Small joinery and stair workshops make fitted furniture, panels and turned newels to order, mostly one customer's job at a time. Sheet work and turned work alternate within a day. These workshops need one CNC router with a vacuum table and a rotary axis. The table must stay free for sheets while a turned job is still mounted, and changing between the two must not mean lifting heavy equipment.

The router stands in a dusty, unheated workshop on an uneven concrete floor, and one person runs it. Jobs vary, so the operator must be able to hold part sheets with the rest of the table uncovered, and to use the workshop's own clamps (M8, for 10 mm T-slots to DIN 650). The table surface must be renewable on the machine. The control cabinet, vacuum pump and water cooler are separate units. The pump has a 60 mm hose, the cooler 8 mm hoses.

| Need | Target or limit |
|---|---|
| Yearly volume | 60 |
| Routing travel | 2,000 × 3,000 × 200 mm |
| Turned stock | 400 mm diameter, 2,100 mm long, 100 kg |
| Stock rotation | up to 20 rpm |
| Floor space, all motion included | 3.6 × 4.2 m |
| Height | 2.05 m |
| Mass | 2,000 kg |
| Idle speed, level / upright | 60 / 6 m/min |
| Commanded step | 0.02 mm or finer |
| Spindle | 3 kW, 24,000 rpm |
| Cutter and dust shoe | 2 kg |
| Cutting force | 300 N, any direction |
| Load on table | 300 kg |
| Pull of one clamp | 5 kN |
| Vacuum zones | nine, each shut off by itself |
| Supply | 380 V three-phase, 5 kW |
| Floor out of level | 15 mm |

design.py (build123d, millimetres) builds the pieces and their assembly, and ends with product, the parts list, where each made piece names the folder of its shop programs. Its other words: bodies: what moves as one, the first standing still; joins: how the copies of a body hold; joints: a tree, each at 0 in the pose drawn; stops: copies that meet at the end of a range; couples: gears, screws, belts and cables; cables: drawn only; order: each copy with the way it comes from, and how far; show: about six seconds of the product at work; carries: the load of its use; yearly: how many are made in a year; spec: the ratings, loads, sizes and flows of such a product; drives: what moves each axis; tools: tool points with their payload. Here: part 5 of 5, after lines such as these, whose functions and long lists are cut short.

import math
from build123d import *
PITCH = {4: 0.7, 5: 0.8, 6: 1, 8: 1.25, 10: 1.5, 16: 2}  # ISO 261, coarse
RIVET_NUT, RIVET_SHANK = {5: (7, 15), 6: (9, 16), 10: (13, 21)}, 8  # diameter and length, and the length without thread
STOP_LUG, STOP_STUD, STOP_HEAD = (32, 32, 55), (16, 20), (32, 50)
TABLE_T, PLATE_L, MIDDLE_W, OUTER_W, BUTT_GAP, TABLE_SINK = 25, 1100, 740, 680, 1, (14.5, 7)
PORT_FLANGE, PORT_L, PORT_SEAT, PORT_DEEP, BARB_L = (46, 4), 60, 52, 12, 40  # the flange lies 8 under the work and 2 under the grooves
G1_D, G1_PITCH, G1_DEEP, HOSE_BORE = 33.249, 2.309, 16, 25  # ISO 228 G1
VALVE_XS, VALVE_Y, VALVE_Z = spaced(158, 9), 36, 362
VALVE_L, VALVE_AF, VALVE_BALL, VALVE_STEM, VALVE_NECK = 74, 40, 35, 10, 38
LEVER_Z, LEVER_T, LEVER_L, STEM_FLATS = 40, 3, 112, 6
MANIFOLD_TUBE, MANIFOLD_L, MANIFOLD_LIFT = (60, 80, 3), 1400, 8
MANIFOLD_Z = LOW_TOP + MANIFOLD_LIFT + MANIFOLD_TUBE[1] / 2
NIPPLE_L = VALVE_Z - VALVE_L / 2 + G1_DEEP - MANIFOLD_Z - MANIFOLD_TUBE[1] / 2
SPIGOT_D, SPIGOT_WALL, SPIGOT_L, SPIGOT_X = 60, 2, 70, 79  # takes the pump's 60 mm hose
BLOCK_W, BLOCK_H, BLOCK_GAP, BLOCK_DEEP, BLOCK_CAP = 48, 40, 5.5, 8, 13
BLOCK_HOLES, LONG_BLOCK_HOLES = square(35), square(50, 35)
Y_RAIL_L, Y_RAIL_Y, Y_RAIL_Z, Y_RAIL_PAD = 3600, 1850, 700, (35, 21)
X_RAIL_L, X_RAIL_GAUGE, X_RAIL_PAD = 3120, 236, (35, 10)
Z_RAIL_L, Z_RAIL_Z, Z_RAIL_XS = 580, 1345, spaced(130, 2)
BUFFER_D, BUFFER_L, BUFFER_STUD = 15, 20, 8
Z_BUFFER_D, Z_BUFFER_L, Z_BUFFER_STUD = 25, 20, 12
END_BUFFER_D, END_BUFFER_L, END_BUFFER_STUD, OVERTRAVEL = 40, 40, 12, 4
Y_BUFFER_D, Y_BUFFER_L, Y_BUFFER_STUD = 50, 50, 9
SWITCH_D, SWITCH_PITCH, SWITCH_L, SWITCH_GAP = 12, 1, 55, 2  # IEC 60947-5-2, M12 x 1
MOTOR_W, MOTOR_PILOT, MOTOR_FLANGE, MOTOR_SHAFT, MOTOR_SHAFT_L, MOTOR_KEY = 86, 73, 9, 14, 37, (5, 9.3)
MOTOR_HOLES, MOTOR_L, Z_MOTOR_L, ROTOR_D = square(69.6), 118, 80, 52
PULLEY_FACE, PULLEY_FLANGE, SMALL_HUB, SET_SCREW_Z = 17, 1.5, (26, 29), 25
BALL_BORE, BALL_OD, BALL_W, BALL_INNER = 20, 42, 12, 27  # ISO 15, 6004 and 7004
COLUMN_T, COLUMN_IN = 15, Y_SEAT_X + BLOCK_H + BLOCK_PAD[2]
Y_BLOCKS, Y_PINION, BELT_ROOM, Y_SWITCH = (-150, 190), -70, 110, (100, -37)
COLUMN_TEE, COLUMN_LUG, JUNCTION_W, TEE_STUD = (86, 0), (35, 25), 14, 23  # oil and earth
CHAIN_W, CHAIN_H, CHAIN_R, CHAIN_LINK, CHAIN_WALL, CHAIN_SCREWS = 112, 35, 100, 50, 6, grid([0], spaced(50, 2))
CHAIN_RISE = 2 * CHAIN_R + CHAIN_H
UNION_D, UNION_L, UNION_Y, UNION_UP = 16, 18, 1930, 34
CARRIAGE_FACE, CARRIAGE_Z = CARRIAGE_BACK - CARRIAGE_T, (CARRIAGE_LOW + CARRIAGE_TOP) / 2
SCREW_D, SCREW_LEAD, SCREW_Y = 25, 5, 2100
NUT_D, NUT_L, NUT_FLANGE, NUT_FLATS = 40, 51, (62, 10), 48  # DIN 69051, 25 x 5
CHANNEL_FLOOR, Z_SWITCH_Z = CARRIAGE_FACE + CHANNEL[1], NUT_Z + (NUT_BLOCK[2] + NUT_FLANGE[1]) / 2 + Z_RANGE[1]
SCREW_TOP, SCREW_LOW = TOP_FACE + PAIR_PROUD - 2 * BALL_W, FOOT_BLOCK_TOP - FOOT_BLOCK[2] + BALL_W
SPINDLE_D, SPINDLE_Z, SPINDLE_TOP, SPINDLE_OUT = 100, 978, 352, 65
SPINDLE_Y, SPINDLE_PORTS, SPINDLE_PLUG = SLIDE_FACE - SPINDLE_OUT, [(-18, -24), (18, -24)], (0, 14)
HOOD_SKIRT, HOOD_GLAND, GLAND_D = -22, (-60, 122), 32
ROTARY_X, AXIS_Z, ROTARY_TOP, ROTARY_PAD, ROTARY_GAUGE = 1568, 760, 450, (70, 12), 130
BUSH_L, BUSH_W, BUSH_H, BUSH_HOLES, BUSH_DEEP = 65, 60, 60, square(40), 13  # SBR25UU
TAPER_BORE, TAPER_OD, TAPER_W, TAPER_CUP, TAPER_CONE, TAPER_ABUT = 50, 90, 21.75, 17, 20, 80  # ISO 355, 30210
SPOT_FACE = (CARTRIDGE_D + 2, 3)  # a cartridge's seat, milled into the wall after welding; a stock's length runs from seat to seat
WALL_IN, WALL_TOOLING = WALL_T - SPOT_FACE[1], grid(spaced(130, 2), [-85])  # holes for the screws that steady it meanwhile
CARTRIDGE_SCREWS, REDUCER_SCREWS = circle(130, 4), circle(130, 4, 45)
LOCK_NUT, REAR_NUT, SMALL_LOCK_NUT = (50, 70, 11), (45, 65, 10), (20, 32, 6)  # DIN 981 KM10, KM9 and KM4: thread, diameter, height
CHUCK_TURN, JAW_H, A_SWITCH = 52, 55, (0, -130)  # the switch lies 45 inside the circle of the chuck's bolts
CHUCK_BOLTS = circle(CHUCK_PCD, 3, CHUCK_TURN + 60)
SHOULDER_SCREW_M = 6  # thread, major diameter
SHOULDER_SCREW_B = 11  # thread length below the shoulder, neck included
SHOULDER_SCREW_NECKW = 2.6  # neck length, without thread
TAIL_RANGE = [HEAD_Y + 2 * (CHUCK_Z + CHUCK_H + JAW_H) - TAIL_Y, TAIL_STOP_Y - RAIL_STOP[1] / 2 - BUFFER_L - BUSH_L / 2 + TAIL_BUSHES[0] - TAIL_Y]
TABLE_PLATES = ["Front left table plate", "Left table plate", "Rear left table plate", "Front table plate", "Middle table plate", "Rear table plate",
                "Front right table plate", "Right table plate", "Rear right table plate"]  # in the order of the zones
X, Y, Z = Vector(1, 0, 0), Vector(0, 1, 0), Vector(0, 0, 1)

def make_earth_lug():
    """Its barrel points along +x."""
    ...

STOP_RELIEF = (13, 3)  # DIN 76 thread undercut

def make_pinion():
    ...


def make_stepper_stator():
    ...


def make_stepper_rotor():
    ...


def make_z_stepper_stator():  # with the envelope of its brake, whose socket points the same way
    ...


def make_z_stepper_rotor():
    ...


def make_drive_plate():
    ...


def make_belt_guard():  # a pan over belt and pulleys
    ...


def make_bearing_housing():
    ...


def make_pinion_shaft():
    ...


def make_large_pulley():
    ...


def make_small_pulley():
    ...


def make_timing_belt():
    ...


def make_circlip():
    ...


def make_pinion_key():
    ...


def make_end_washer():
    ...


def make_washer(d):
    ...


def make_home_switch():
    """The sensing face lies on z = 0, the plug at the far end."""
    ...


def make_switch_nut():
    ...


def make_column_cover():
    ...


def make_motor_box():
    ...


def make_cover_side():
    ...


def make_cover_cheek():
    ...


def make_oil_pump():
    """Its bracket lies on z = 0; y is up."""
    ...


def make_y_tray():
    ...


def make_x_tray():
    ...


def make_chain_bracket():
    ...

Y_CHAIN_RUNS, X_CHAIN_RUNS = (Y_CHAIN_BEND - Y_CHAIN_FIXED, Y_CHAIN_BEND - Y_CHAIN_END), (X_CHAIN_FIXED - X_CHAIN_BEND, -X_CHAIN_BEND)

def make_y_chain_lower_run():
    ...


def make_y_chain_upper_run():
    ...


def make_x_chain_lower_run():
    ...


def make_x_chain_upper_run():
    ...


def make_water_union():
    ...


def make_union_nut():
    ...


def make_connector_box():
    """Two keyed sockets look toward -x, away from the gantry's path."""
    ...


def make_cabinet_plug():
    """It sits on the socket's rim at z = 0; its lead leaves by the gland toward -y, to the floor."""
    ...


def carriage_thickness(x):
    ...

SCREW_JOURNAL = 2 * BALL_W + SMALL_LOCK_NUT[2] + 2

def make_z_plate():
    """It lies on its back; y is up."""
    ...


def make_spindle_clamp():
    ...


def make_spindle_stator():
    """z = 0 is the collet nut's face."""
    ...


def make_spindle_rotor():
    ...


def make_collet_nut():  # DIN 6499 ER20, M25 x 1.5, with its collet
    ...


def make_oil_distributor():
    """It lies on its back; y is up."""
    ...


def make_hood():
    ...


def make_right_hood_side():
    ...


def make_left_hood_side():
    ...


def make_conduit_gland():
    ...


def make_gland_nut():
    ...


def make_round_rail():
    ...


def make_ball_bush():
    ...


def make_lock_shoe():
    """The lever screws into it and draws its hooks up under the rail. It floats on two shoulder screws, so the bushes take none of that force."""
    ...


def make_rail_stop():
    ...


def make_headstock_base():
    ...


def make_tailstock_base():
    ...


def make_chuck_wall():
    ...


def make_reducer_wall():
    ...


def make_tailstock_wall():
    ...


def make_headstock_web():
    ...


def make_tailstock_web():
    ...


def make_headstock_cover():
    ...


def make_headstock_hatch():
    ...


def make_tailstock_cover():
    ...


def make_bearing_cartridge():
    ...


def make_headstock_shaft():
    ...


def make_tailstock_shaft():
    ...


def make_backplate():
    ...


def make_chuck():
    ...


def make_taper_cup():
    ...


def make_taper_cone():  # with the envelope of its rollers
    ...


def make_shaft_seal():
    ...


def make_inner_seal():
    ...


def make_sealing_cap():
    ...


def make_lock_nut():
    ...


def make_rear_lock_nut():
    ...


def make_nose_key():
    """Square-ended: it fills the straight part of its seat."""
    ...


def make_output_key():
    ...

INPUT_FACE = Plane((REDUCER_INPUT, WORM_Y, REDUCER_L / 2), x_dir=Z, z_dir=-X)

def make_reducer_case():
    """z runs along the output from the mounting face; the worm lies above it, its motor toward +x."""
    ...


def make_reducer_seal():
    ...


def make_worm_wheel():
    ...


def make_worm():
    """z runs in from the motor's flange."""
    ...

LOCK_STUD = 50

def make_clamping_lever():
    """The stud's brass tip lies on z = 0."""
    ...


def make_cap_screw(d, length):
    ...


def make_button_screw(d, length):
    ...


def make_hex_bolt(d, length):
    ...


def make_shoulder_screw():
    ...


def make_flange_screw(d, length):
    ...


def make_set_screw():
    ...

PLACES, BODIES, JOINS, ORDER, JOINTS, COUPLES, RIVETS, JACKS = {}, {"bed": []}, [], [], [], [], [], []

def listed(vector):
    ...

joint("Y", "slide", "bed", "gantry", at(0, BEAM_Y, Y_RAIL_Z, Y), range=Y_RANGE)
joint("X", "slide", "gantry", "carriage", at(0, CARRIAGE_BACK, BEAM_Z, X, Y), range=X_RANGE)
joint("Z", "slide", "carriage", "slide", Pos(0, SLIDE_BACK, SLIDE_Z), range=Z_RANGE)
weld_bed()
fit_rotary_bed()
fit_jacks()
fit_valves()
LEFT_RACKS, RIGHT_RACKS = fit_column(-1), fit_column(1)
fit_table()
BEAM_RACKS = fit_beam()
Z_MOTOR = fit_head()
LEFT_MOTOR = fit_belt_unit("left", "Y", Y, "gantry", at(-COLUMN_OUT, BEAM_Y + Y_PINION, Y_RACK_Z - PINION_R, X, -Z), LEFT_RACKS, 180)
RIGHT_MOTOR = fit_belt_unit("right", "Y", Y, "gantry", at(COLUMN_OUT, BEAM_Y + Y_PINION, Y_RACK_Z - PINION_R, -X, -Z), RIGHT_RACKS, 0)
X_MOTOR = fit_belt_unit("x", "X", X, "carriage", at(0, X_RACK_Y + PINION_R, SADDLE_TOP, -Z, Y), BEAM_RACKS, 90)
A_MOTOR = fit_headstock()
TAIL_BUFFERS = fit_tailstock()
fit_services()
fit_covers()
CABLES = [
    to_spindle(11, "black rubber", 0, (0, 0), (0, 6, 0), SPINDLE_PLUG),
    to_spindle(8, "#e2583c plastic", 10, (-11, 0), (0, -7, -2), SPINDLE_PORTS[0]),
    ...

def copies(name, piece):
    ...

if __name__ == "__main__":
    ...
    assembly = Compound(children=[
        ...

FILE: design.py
        *copies("Z stepper stator", make_z_stepper_stator()),  # Z stepper stator
        *copies("Z stepper rotor", make_z_stepper_rotor()),  # Z stepper rotor
        *copies("Home switch", make_home_switch()),  # Home switch
        *copies("Switch nut", make_switch_nut()),  # Switch nut
        *copies("Z plate", make_z_plate()),  # Z plate
        *copies("Spindle clamp", make_spindle_clamp()),  # Spindle clamp
        *copies("Spindle stator", make_spindle_stator()),  # Spindle stator
        *copies("Spindle rotor", make_spindle_rotor()),  # Spindle rotor
        *copies("Collet nut", make_collet_nut()),  # Collet nut
        *copies("Oil distributor", make_oil_distributor()),  # Oil distributor
        *copies("Drive plate", make_drive_plate()),  # Drive plate
        *copies("Belt guard", make_belt_guard()),  # Belt guard
        *copies("Bearing housing", make_bearing_housing()),  # Bearing housing
        *copies("Pinion shaft", make_pinion_shaft()),  # Pinion shaft
        *copies("Circlip", make_circlip()),  # Circlip
        *copies("Pinion key", make_pinion_key()),  # Pinion key
        *copies("Stepper stator", make_stepper_stator()),  # Stepper stator
        *copies("Stepper rotor", make_stepper_rotor()),  # Stepper rotor
        *copies("Large pulley", make_large_pulley()),  # Large pulley
        *copies("Small pulley", make_small_pulley()),  # Small pulley
        *copies("Set screw", make_set_screw()),  # Set screw
        *copies("Timing belt", make_timing_belt()),  # Timing belt
        *copies("Pinion", make_pinion()),  # Pinion
        *copies("End washer", make_end_washer()),  # End washer
        *copies("Washer M6", make_washer(6)),  # Washer M6
        *copies("Washer M8", make_washer(8)),  # Washer M8
        *copies("Washer M10", make_washer(10)),  # Washer M10
        *copies("Headstock base", make_headstock_base()),  # Headstock base
        *copies("Headstock web", make_headstock_web()),  # Headstock web
        *copies("Chuck wall", make_chuck_wall()),  # Chuck wall
        *copies("Reducer wall", make_reducer_wall()),  # Reducer wall
        *copies("Bearing cartridge", make_bearing_cartridge()),  # Bearing cartridge
        *copies("Taper cup", make_taper_cup()),  # Taper cup
        *copies("Inner seal", make_inner_seal()),  # Inner seal
        *copies("Headstock shaft", make_headstock_shaft()),  # Headstock shaft
        *copies("Taper cone", make_taper_cone()),  # Taper cone
        *copies("Lock nut", make_lock_nut()),  # Lock nut
        *copies("Rear lock nut", make_rear_lock_nut()),  # Rear lock nut
        *copies("Shaft seal", make_shaft_seal()),  # Shaft seal
        *copies("Nose key", make_nose_key()),  # Nose key
        *copies("Backplate", make_backplate()),  # Backplate
        *copies("Chuck", make_chuck()),  # Chuck
        *copies("Output key", make_output_key()),  # Output key
        *copies("Worm", make_worm()),  # Worm
        *copies("Worm wheel", make_worm_wheel()),  # Worm wheel
        *copies("Reducer case", make_reducer_case()),  # Reducer case
        *copies("Reducer seal", make_reducer_seal()),  # Reducer seal
        *copies("Headstock hatch", make_headstock_hatch()),  # Headstock hatch
        *copies("Headstock cover", make_headstock_cover()),  # Headstock cover
        *copies("Round rail", make_round_rail()),  # Round rail
        *copies("Ball bush", make_ball_bush()),  # Ball bush
        *copies("Lock shoe", make_lock_shoe()),  # Lock shoe
        *copies("Tailstock base", make_tailstock_base()),  # Tailstock base
        *copies("Tailstock web", make_tailstock_web()),  # Tailstock web
        *copies("Tailstock wall", make_tailstock_wall()),  # Tailstock wall
        *copies("Tailstock shaft", make_tailstock_shaft()),  # Tailstock shaft
        *copies("Sealing cap", make_sealing_cap()),  # Sealing cap
        *copies("Tailstock cover", make_tailstock_cover()),  # Tailstock cover
        *copies("Clamping lever", make_clamping_lever()),  # Clamping lever
        *copies("Rail stop", make_rail_stop()),  # Rail stop
        *copies("Y tray", make_y_tray()),  # Y tray
        *copies("Water union", make_water_union()),  # Water union
        *copies("Union nut", make_union_nut()),  # Union nut
        *copies("Earth lug", make_earth_lug()),  # Earth lug
        *copies("Connector box", make_connector_box()),  # Connector box
        *copies("Cabinet plug", make_cabinet_plug()),  # Cabinet plug
        *copies("Y chain lower run", make_y_chain_lower_run()),  # Y chain lower run
        *copies("Y chain upper run", make_y_chain_upper_run()),  # Y chain upper run
        *copies("Chain bracket", make_chain_bracket()),  # Chain bracket
        *copies("X tray", make_x_tray()),  # X tray
        *copies("X chain lower run", make_x_chain_lower_run()),  # X chain lower run
        *copies("X chain upper run", make_x_chain_upper_run()),  # X chain upper run
        *copies("Oil pump", make_oil_pump()),  # Oil pump
        *copies("Cover side", make_cover_side()),  # Cover side
        *copies("Column cover", make_column_cover()),  # Column cover
        *copies("Motor box", make_motor_box()),  # Motor box
        *copies("Cover cheek", make_cover_cheek()),  # Cover cheek
        *copies("Hood", make_hood()),  # Hood
        *copies("Left hood side", make_left_hood_side()),  # Left hood side
        *copies("Right hood side", make_right_hood_side()),  # Right hood side
        *copies("Conduit gland", make_conduit_gland()),  # Conduit gland
        *copies("Gland nut", make_gland_nut()),  # Gland nut
        *copies("Button screw M5x10", make_button_screw(5, 10)),  # Button screw M5x10
        *copies("Button screw M5x16", make_button_screw(5, 16)),  # Button screw M5x16
        *copies("Button screw M5x20", make_button_screw(5, 20)),  # Button screw M5x20
        *copies("Button screw M5x25", make_button_screw(5, 25)),  # Button screw M5x25
        *copies("Button screw M6x12", make_button_screw(6, 12)),  # Button screw M6x12
        *copies("Button screw M6x16", make_button_screw(6, 16)),  # Button screw M6x16
        *copies("Cap screw M5x16", make_cap_screw(5, 16)),  # Cap screw M5x16
        *copies("Cap screw M6x16", make_cap_screw(6, 16)),  # Cap screw M6x16
        *copies("Cap screw M6x20", make_cap_screw(6, 20)),  # Cap screw M6x20
        *copies("Cap screw M6x22", make_cap_screw(6, 22)),  # Cap screw M6x22
        *copies("Cap screw M6x25", make_cap_screw(6, 25)),  # Cap screw M6x25
        *copies("Cap screw M6x30", make_cap_screw(6, 30)),  # Cap screw M6x30
        *copies("Cap screw M6x40", make_cap_screw(6, 40)),  # Cap screw M6x40
        *copies("Cap screw M6x50", make_cap_screw(6, 50)),  # Cap screw M6x50
        *copies("Cap screw M6x60", make_cap_screw(6, 60)),  # Cap screw M6x60
        *copies("Cap screw M6x90", make_cap_screw(6, 90)),  # Cap screw M6x90
        *copies("Cap screw M8x25", make_cap_screw(8, 25)),  # Cap screw M8x25
        *copies("Cap screw M8x30", make_cap_screw(8, 30)),  # Cap screw M8x30
        *copies("Cap screw M8x35", make_cap_screw(8, 35)),  # Cap screw M8x35
        *copies("Cap screw M8x40", make_cap_screw(8, 40)),  # Cap screw M8x40
        *copies("Cap screw M8x45", make_cap_screw(8, 45)),  # Cap screw M8x45
        *copies("Cap screw M8x80", make_cap_screw(8, 80)),  # Cap screw M8x80
        *copies("Cap screw M10x30", make_cap_screw(10, 30)),  # Cap screw M10x30
        *copies("Cap screw M10x40", make_cap_screw(10, 40)),  # Cap screw M10x40
        *copies("Cap screw M10x55", make_cap_screw(10, 55)),  # Cap screw M10x55
        *copies("Cap screw M16x40", make_cap_screw(16, 40)),  # Cap screw M16x40
        *copies("Flange screw M6x35", make_flange_screw(6, 35)),  # Flange screw M6x35
        *copies("Hex bolt M10x30", make_hex_bolt(10, 30)),  # Hex bolt M10x30
        *copies("Hex bolt M16x20", make_hex_bolt(16, 20)),  # Hex bolt M16x20
        *copies("Hex bolt M16x50", make_hex_bolt(16, 50)),  # Hex bolt M16x50
        *copies("Shoulder screw", make_shoulder_screw()),  # Shoulder screw
    ])


def made(material, finish, *names):
    return {name: {"folder": name.lower().replace(" ", "_").replace("-", "_"), "material": material, "finish": finish,
                   **PLANNED.get(name, {})} for name in names}


def bought(name, material, finish, grams, threads=(), **more):
    return {"bought": name, "material": material, "finish": finish, "grams": grams, **({"threads": list(threads)} if threads else {}), **more}


def thread(male, d, z0, z1, pitch=None, points=((0, 0),), plane=Plane.XY):
    ends = [[listed(plane.from_local_coords((x, y, z))) for z in (z0, z1)] for x, y in points]
    return [{"male": male, "d": d, "pitch": pitch or PITCH[d], "from": a, "to": b} for a, b in ends]


def guide(axis, length, kind, screws, grams):
    name = f"profile rail and carriage 25, {kind}, {length} long"
    return {f"{axis} rail": bought(name, "bearing steel", "ground steel", round(3.21 * length)),
            f"{axis} block": bought(name, "bearing steel", "ground steel", grams, thread(False, 6, BLOCK_H, BLOCK_H - BLOCK_DEEP, points=screws))}


def chain(axis, length, runs):
    name, end = f"energy chain 35 x 100, R 100, {length} long", [(runs[0] - runs[1], y) for _, y in CHAIN_SCREWS]
    lower, upper = (round(1.2 * (run + math.pi * CHAIN_R / 2)) for run in runs)
    return {f"{axis} chain lower run": bought(name, "nylon", "black plastic", lower, thread(False, 5, 0, 8, points=CHAIN_SCREWS)),
            f"{axis} chain upper run": bought(name, "nylon", "black plastic", upper, thread(False, 5, CHAIN_RISE, CHAIN_RISE - 8, points=end))}


BLACK, WHITE = "#161514 paint", "#ecebe6 paint"
STEPPER = "NEMA stepper motor 34, 86 x 118, keyed shaft 14, 8.5 N m, 6 A"
Z_STEPPER = "NEMA stepper motor 34, 86 x 80, keyed shaft 14, 4.5 N m, 4.2 A, with spring-applied brake 24 V, 2 N m, 50 long"
RACK_SET = "helical rack set, module 1.5, lengths 22 x 22 x 700, pinion of 24 teeth"
BALL_SCREW = "ball screw and nut 25 x 5, thread 450 long, 16.9 kN"
REDUCER = "worm gear reducer size 90, 30 to 1, hollow output 35, NEMA 34 input"
SPINDLE = "water-cooled spindle motor 100 mm, 380 V 3000 W, 24000 rpm, ER20"
VALVE = "ball valve G1, female, DN 25, 30 bar"
CONNECTORS = "connector box with two keyed 24-pin sockets and latched side-entry plugs, 500 V 16 A, and earth stud"
BEARING = "sealed ball bearing 6004-2RS, 20 x 42 x 12"
PAIR = "angular contact bearing pair 7004-2RS DB, 20 x 42 x 24"
ALONG_PIPE = Plane((0, 0, 0), z_dir=X)
PLANNED = {
    "Stop pin": {"threads": thread(True, STOP_STUD[0], -STOP_RELIEF[1], -STOP_STUD[1])},
    "Stop lug": {"threads": thread(False, STOP_STUD[0], STOP_LUG[2], STOP_LUG[2] - STOP_STUD[1] - 4)},
    "Carriage": {"threads": thread(False, SWITCH_D, 0, carriage_thickness(0), SWITCH_PITCH, [(0, Z_SWITCH_Z - CARRIAGE_Z)])},
    "Column plate": {"threads": thread(False, SWITCH_D, 0, COLUMN_T, SWITCH_PITCH, [Y_SWITCH])},
    "Chuck wall": {"threads": thread(False, SWITCH_D, SPOT_FACE[1], -WALL_IN, SWITCH_PITCH, [A_SWITCH])},
}

product = {
    "name": "CNC router 2000 x 3000 with outboard rotary axis",
    "yearly": 60,
    "pieces": {
        **made("mild steel S235", BLACK, "Leg", "Leg plate", "End beam", "Beam cap", "Left side beam", "Right side beam", "Cross member", "Joint member",
               "Front rail", "Low rail", "Side rail", "Y rail pad", "Y rack pad", "Panel strip", "Tray arm", "Home flag", "Tie", "Rotary beam", "Rotary leg",
               "Rotary prop", "Rotary leg plate", "Rotary pad", "Manifold", "Manifold end", "Pump spigot", "Column plate", "Column post", "Column top",
               "Gantry beam", "Gantry cap", "Beam foot", "X rail pad", "X rack pad", "Headstock base", "Chuck wall", "Reducer wall", "Headstock web",
               "Tailstock base", "Tailstock wall", "Tailstock web", "Tie leg", "Tie flange", "Sole", "Rotary sole", "Rear rotary pad", "Front bearer",
               "Middle bearer", "End bearer", "Stop lug", "X stop", "Block pad"),
        **made("steel DC01", BLACK, "Y tray", "X tray", "Chain bracket", "Headstock cover", "Headstock hatch", "Tailstock cover", "Belt guard", "Hand cover"),
        **made("steel DC01", WHITE, "Valve panel", "Rail guard", "Rear cover", "Column cover", "Motor box", "Cover side", "Cover cheek", "Hood",
               "Left hood side", "Right hood side"),
        **made("mild steel S235", "blackened steel", "Drive plate", "Backplate"),
        **made("steel C45", "blackened steel", "Bearing housing", "Bearing cartridge"),
        **made("steel C45", "bright steel", "Pinion shaft", "Headstock shaft", "Tailstock shaft"),
        **made("steel C45", "zinc steel", "Stop pin"),
        **made("aluminium 6061-T6", "black anodised aluminium", "Carriage", "Saddle", "Top block", "Foot block", "Nut block", "Motor stool"),
        **made("aluminium 6061-T6", "aluminium", "Z plate", "Spindle clamp"),
        **made("aluminium 6063-T6", "aluminium", "T-slot strip"),
        **made("PVC", "#8b857e plastic", *TABLE_PLATES),
        **made("acrylic", "#e2a90c plastic", "Legend disc"),
        **made("mild steel S235", BLACK, "Earth boss"),
        **made("mild steel S235", "blackened steel", "Lock shoe", "Rail stop", "Buffer seat", "Striker"),
        **guide("Y", Y_RAIL_L, "standard", BLOCK_HOLES, 510),
        **guide("X", X_RAIL_L, "standard", BLOCK_HOLES, 510),
        **guide("Z", Z_RAIL_L, "long", LONG_BLOCK_HOLES, 690),
        "Round rail": bought("supported round rail and open ball bush SBR25, 3000 long", "steel shaft on aluminium", "ground steel", 15600),
        "Ball bush": bought("supported round rail and open ball bush SBR25, 3000 long", "aluminium", "aluminium", 450,
                            thread(False, 6, BUSH_H, BUSH_H - BUSH_DEEP, points=BUSH_HOLES)),
        "Rack": bought(RACK_SET, "steel C45", "blackened steel", 2400),
        "Pinion": bought(RACK_SET, "hardened steel", "blackened steel", 165),
        "Stepper stator": bought(STEPPER, "laminated steel", "black paint", 2400),
        "Stepper rotor": bought(STEPPER, "steel", "ground steel", 1400),
        "Z stepper stator": bought(Z_STEPPER, "laminated steel", "black paint", 2200),
        "Z stepper rotor": bought(Z_STEPPER, "steel", "ground steel", 800),
        "Large pulley": bought("timing pulley HTD 5M, 60 teeth, 15 mm belt, bore 20, keyway", "aluminium 6061", "aluminium", 390),
        "Small pulley": bought("timing pulley HTD 5M, 20 teeth, 15 mm belt, bore 14, keyway", "aluminium 6061", "aluminium", 40,
                               thread(False, 4, MOTOR_SHAFT / 2, SMALL_HUB[0] / 2, plane=Plane((0, 0, SET_SCREW_Z), z_dir=Y))),
        "Timing belt": bought("timing belt round-tooth 5 mm, 15 wide, endless, 450 long, 90 teeth", "rubber", "black rubber", 23, flexible=True),
        "Bearing outer ring": bought(BEARING, "bearing steel", "ground steel", 47),
        "Bearing inner ring": bought(BEARING, "bearing steel", "ground steel", 22),
        "Circlip": bought("bore circlip DIN 472 42 x 1.75", "spring steel", "black steel", 5.4, flexible=True),
        "Pinion key": bought("parallel key DIN 6885 A 6 x 6 x 45", "steel C45", "bright steel", 12),
        "Nose key": bought("key steel DIN 6880 14 x 9, cut 16 long", "steel C45", "bright steel", 16),
        "Output key": bought("parallel key DIN 6885 A 10 x 8 x 80", "steel C45", "bright steel", 49),
        "End washer": bought("large or penny washer M6, 25 x 1.5", "steel", "zinc steel", 5.4),
        "Ball screw": bought(BALL_SCREW, "bearing steel", "bright steel", 1780,
                             thread(True, SCREW_D, SCREW_LOW - SCREW_TOP, 0, SCREW_LEAD) + thread(True, BALL_BORE, 2 * BALL_W - 2, SCREW_JOURNAL, 1)),
        "Ball nut": bought(BALL_SCREW, "bearing steel", "grey steel", 368, thread(False, SCREW_D, NUT_FLANGE[1] - NUT_L, NUT_FLANGE[1], SCREW_LEAD)),
        "Fixed bearing outer": bought(PAIR, "bearing steel", "ground steel", 95),
        "Fixed bearing inner": bought(PAIR, "bearing steel", "ground steel", 45),
        "Screw lock nut": bought("bearing lock nut KM4, M20 x 1, self-locking", "steel", "black steel", 19, thread(False, BALL_BORE, 0, SMALL_LOCK_NUT[2], 1)),
        "Coupling": bought("flexible clamp coupling 34 x 40, bores 14, 8 N m", "aluminium", "aluminium", 80),
        "Spindle stator": bought(SPINDLE, "stainless steel", "stainless steel", 7000),
        "Spindle rotor": bought(SPINDLE, "steel", "ground steel", 2000, thread(True, 25, 10, 33, 1.5)),
        "Collet nut": bought("collet nut ER20, M25 x 1.5, with 6 mm collet", "steel", "black steel", 110, thread(False, 25, 30, 10, 1.5)),
        "Oil distributor": bought("oil distributor, five metered outlets for 4 mm tube", "brass", "#d98a1c paint", 420),
        "Oil pump": bought("automatic oil pump 24 V 18 W with 0.5 l tank and three outlets", "plastic", "grey plastic", 1300),
        "Reducer case": bought(REDUCER, "die-cast aluminium", "#b9bab8 paint", 8200,
                               thread(False, 10, 0, 20, points=REDUCER_SCREWS) + thread(False, 6, 0, 14, points=MOTOR_HOLES, plane=INPUT_FACE)),
        "Reducer seal": bought("rotary shaft seal 50 x 80 x 8, type A, nbr", "rubber NBR", "black rubber", 30),
        "Worm wheel": bought(REDUCER, "bronze on an iron hub", "grey steel", 3700),
        "Worm": bought(REDUCER, "hardened steel", "ground steel", 1100),
        "Taper cup": bought("taper roller bearing 30210, 50 x 90 x 21.75, outer ring", "bearing steel 100Cr6", "ground steel", 178),
        "Taper cone": bought("taper roller bearing 30210, 50 x 90 x 21.75, inner ring with rollers", "bearing steel 100Cr6", "ground steel", 362),
        "Lock nut": bought("bearing lock nut KM10, M50 x 1.5, self-locking", "steel", "black steel", 140, thread(False, TAPER_BORE, 0, LOCK_NUT[2], 1.5)),
        "Rear lock nut": bought("bearing lock nut KM9, M45 x 1.5, self-locking", "steel", "black steel", 120, thread(False, REAR_NUT[0], 0, REAR_NUT[2], 1.5)),
        "Shaft seal": bought("rotary shaft seal 70 x 90 x 10, type A, nbr", "rubber NBR", "black rubber", 35),
        "Sealing cap": bought("bore sealing cap 90 x 10, rubber-cased steel", "rubber NBR", "black rubber", 60),
        "Chuck": bought("three-jaw scroll chuck K11 380", "cast iron and steel", "ground steel", 65000, thread(False, 16, 0, 26, points=CHUCK_BOLTS)),
        "Clamping lever": bought("clamping lever M10 x 50 with brass tip", "zinc and steel", "black paint", 150, thread(True, 10, 3, LOCK_STUD)),
        "Inner seal": bought("rotary shaft seal 50 x 80 x 8, type AS, nbr", "rubber NBR", "black rubber", 30),
        "End buffer": bought("rubber buffer 40 x 40, 70 Shore A, steel-faced, M8 stud", "rubber on steel", "black rubber", 105, thread(True, 8, 0, -END_BUFFER_STUD)),
        "Y buffer": bought("rubber buffer 50 x 50, 70 Shore A, steel-faced, M10 stud cut to 9", "rubber on steel", "black rubber", 190,
                           thread(True, 10, 0, -Y_BUFFER_STUD)),
        "Z buffer": bought("rubber buffer 25 x 20, 70 Shore A, steel-faced, M6 stud", "rubber on steel", "black rubber", 27, thread(True, 6, 0, -Z_BUFFER_STUD)),
        "Stop ring": bought("rubber stop ring 52 x 28 x 20, 80 Shore A", "rubber NBR", "black rubber", 38),
        "Shoulder screw": bought("shoulder screw 8 x 20, M6, ISO 7379, 12.9", "alloy steel 12.9", "blackened steel", 15.1,
                                 thread(True, SHOULDER_SCREW_M, -SHOULDER_SCREW_NECKW, -SHOULDER_SCREW_B)),
        "Oil tee": bought("metered oil tee for 4 mm tube, inlet through its M8 stud", "brass", "brass", 26, thread(True, 8, 0, -TEE_STUD)),
        "Oil junction": bought("oil junction for 4 mm tube, four ports with meters or plugs, M6 stud", "brass", "brass", 20, thread(True, 6, 0, -8)),
        "Water union": bought("bulkhead push-in union for 8 mm hose, M16 x 1", "brass", "nickel", 38, thread(True, UNION_D, 0, -UNION_L, 1)),
        "Union nut": bought("hex lock nut M16x1", "brass", "nickel", 5, thread(False, UNION_D, 0, 5, 1)),
        "Hose clip": bought("worm-drive hose clip DIN 3017, 25 to 40", "stainless steel", "stainless steel", 14),
        "Earth lug": bought("ring terminal M5 for 6 mm2 earth wire", "copper", "tin", 2),
        "Flange screw M6x35": bought("flanged button screw ISO 7380-2 M6 x 35", "steel", "black steel", 9, thread(True, 6, 0, -35)),
        **{f"Rivet nut M{d}": bought(f"knurled rivet nut M{d}, thin head", "steel", "zinc steel", d - 3, thread(False, d, -RIVET_SHANK, -length))
           for d, (_, length) in RIVET_NUT.items()},
        "Buffer": bought("rubber buffer 15 x 20, M5 stud", "rubber on steel", "black rubber", 7, thread(True, 5, 0, -BUFFER_STUD)),
        "Home switch": bought("inductive proximity switch M12 x 1, 24 V, 4 mm, flush", "brass", "nickel", 28, thread(True, SWITCH_D, 0, SWITCH_L - 5, SWITCH_PITCH)),
        "Switch nut": bought("hex lock nut M12x1", "brass", "nickel", 4, thread(False, SWITCH_D, 0, 4, SWITCH_PITCH)),
        "Valve body": bought(VALVE, "brass", "nickel", 420,
                             [t for side in (-1, 1) for t in thread(False, G1_D, side * VALVE_L / 2, side * (VALVE_L / 2 - G1_DEEP),
                                                                    G1_PITCH, plane=ALONG_PIPE)]),
        "Valve ball": bought(VALVE, "brass", "chrome", 90, thread(True, 6, LEVER_Z + LEVER_T - 0.3, LEVER_Z + LEVER_T + 7)),
        "Valve lever": bought("lever of ball valve G1, with plastic grip", "steel", "#27508f plastic", 60),
        "Weld nipple": bought("weld nipple G1 x 38, steel", "mild steel S235", BLACK, 100, thread(True, G1_D, NIPPLE_L - 22, NIPPLE_L, G1_PITCH)),
        "Hose barb": bought("short vacuum hose tail, male G1 to 25 mm", "brass", "brass", 150, thread(True, G1_D, 0, 2 - G1_DEEP, G1_PITCH)),
        "Vacuum port": bought("flanged table port G1, hose 25 mm, brass", "brass", "brass", 190, thread(True, G1_D, 0, PORT_DEEP - TABLE_T, G1_PITCH)),
        # A chain's bend rolls half the travel: on Y from 2119 to 3630, on X from -1060 to 260, both on the tray and short of the fixed end.
        **chain("Y", 2050, Y_CHAIN_RUNS),
        **chain("X", 1750, X_CHAIN_RUNS),
        "Connector box": bought(CONNECTORS, "die-cast aluminium", "grey paint", 1500),
        "Cabinet plug": bought(CONNECTORS, "die-cast aluminium", "grey paint", 280),
        "Conduit gland": bought("conduit fitting M32 x 1.5", "nylon", "black plastic", 16, thread(True, GLAND_D, 0, -11, 1.5)),
        "Grommet": bought("rubber grommet for a 50 hole in a 5 wall", "rubber EPDM", "black rubber", 9),
        "Gland nut": bought("hex lock nut M32x1.5", "nylon", "black plastic", 4, thread(False, GLAND_D, 0, 6, 1.5)),
        "Dowel": {"bought": "ISO2338 8x30"},
        "Nut M6": {"bought": "ISO4032 M6"},
        "Nut M16": {"bought": "ISO4032 M16"},
        "Washer M6": {"bought": "ISO7089 M6"},
        "Washer M8": {"bought": "ISO7089 M8"},
        "Washer M10": {"bought": "ISO7089 M10"},
        "Set screw": {"bought": "ISO4026 M4x6"},
        **{name: {"bought": name.replace("Cap screw", "ISO4762"), "finish": "black steel"} for name in PLACES if name.startswith("Cap screw")},
        **{name: {"bought": name.replace("Hex bolt", "ISO4017"), "finish": "black steel"} for name in PLACES if name.startswith("Hex bolt")},
        **{name: {"bought": name.replace("Button screw", "ISO7380")} for name in PLACES if name.startswith("Button screw")},
    },
    "bodies": BODIES,
    "joins": JOINS,  # screws and studs go in with thread locker, G1 threads with PTFE tape; a seal's oversize rubber rim is drawn at its bore's size
    "joints": JOINTS,
    "couples": COUPLES,
    "stops": [{"joint": "tailstock", "at": TAIL_RANGE[0], "between": ["Chuck-2", "Chuck-1"]},
              {"joint": "tailstock", "at": TAIL_RANGE[1], "between": ["Ball bush-1", TAIL_BUFFERS[0]]}],
    "drives": [  # a stepper's peak is its holding torque; its top speed is that of an idle move, where it gives far less than rated
        {"joint": "Y", "by": LEFT_MOTOR, "rated": 650, "peak": 1250, "speed": 1000},  # 8.5 N m x 3 / 19.1 mm, less losses
        {"joint": "Y", "by": RIGHT_MOTOR, "rated": 650, "peak": 1250, "speed": 1000},
        {"joint": "X", "by": X_MOTOR, "rated": 650, "peak": 1250, "speed": 1000},
        {"joint": "Z", "by": Z_MOTOR, "rated": 2000, "peak": 5000, "speed": 100},  # 4.5 N m on a lead of 5 at 90%
        {"joint": "A", "by": A_MOTOR, "rated": 100, "peak": 165, "speed": 120},  # 8.5 N m x 30 at 65%
        {"joint": "spindle", "by": ["Spindle stator-1", "Spindle rotor-1"], "rated": 1.2, "peak": 1.8, "speed": 144000},
    ],
    "tools": [{"on": "Collet nut-1", "at": [0, SPINDLE_Y, SPINDLE_Z], "payload_kg": 2}],
    "carries": [{"on": [f"{name}-1" for name in TABLE_PLATES[3:6]], "newtons": 3000}],
    "cables": CABLES,
    "order": ORDER,
    "show": [
        {"move": {"valve 1": 90, "valve 4": 90, "Y": -1500, "X": -700, "tail lock": 90}, "seconds": 1.5},
        {"move": {"Z": -150, "spindle": 1440, "tailstock": 1300}, "seconds": 1.5},
        {"move": {"X": 100, "Y": -1100, "spindle": 3600}, "seconds": 1},
        {"move": {"Z": 30, "X": ROTARY_X, "Y": -900, "spindle": 6480, "tail lock": 0}, "seconds": 1.8},
        {"move": {"Z": -90, "Y": -300, "A": 200, "tail chuck": 200, "spindle": 9360}, "seconds": 1.7},
    ],
    "spec": {"grams": 1650000, "size": [None, 3550, 1890], "volts": 380, "watts": 5000,
             "loads": [{"on": "T-slot strip-1", "newtons": 5000, "way": [0, 0, 1]}],
             "flows": [{"of": "air", "bar": 0.3, "in": [VALVE_XS[5], VALVE_Y, VALVE_Z + VALVE_L / 2 + BARB_L - 3], "bore": 20,
                        "out": [SPIGOT_X, VALVE_Y + MANIFOLD_TUBE[0] / 2 + SPIGOT_L - 3, MANIFOLD_Z], "open": {"valve 6": 90}, "shut": {"valve 6": 0}}]},
}
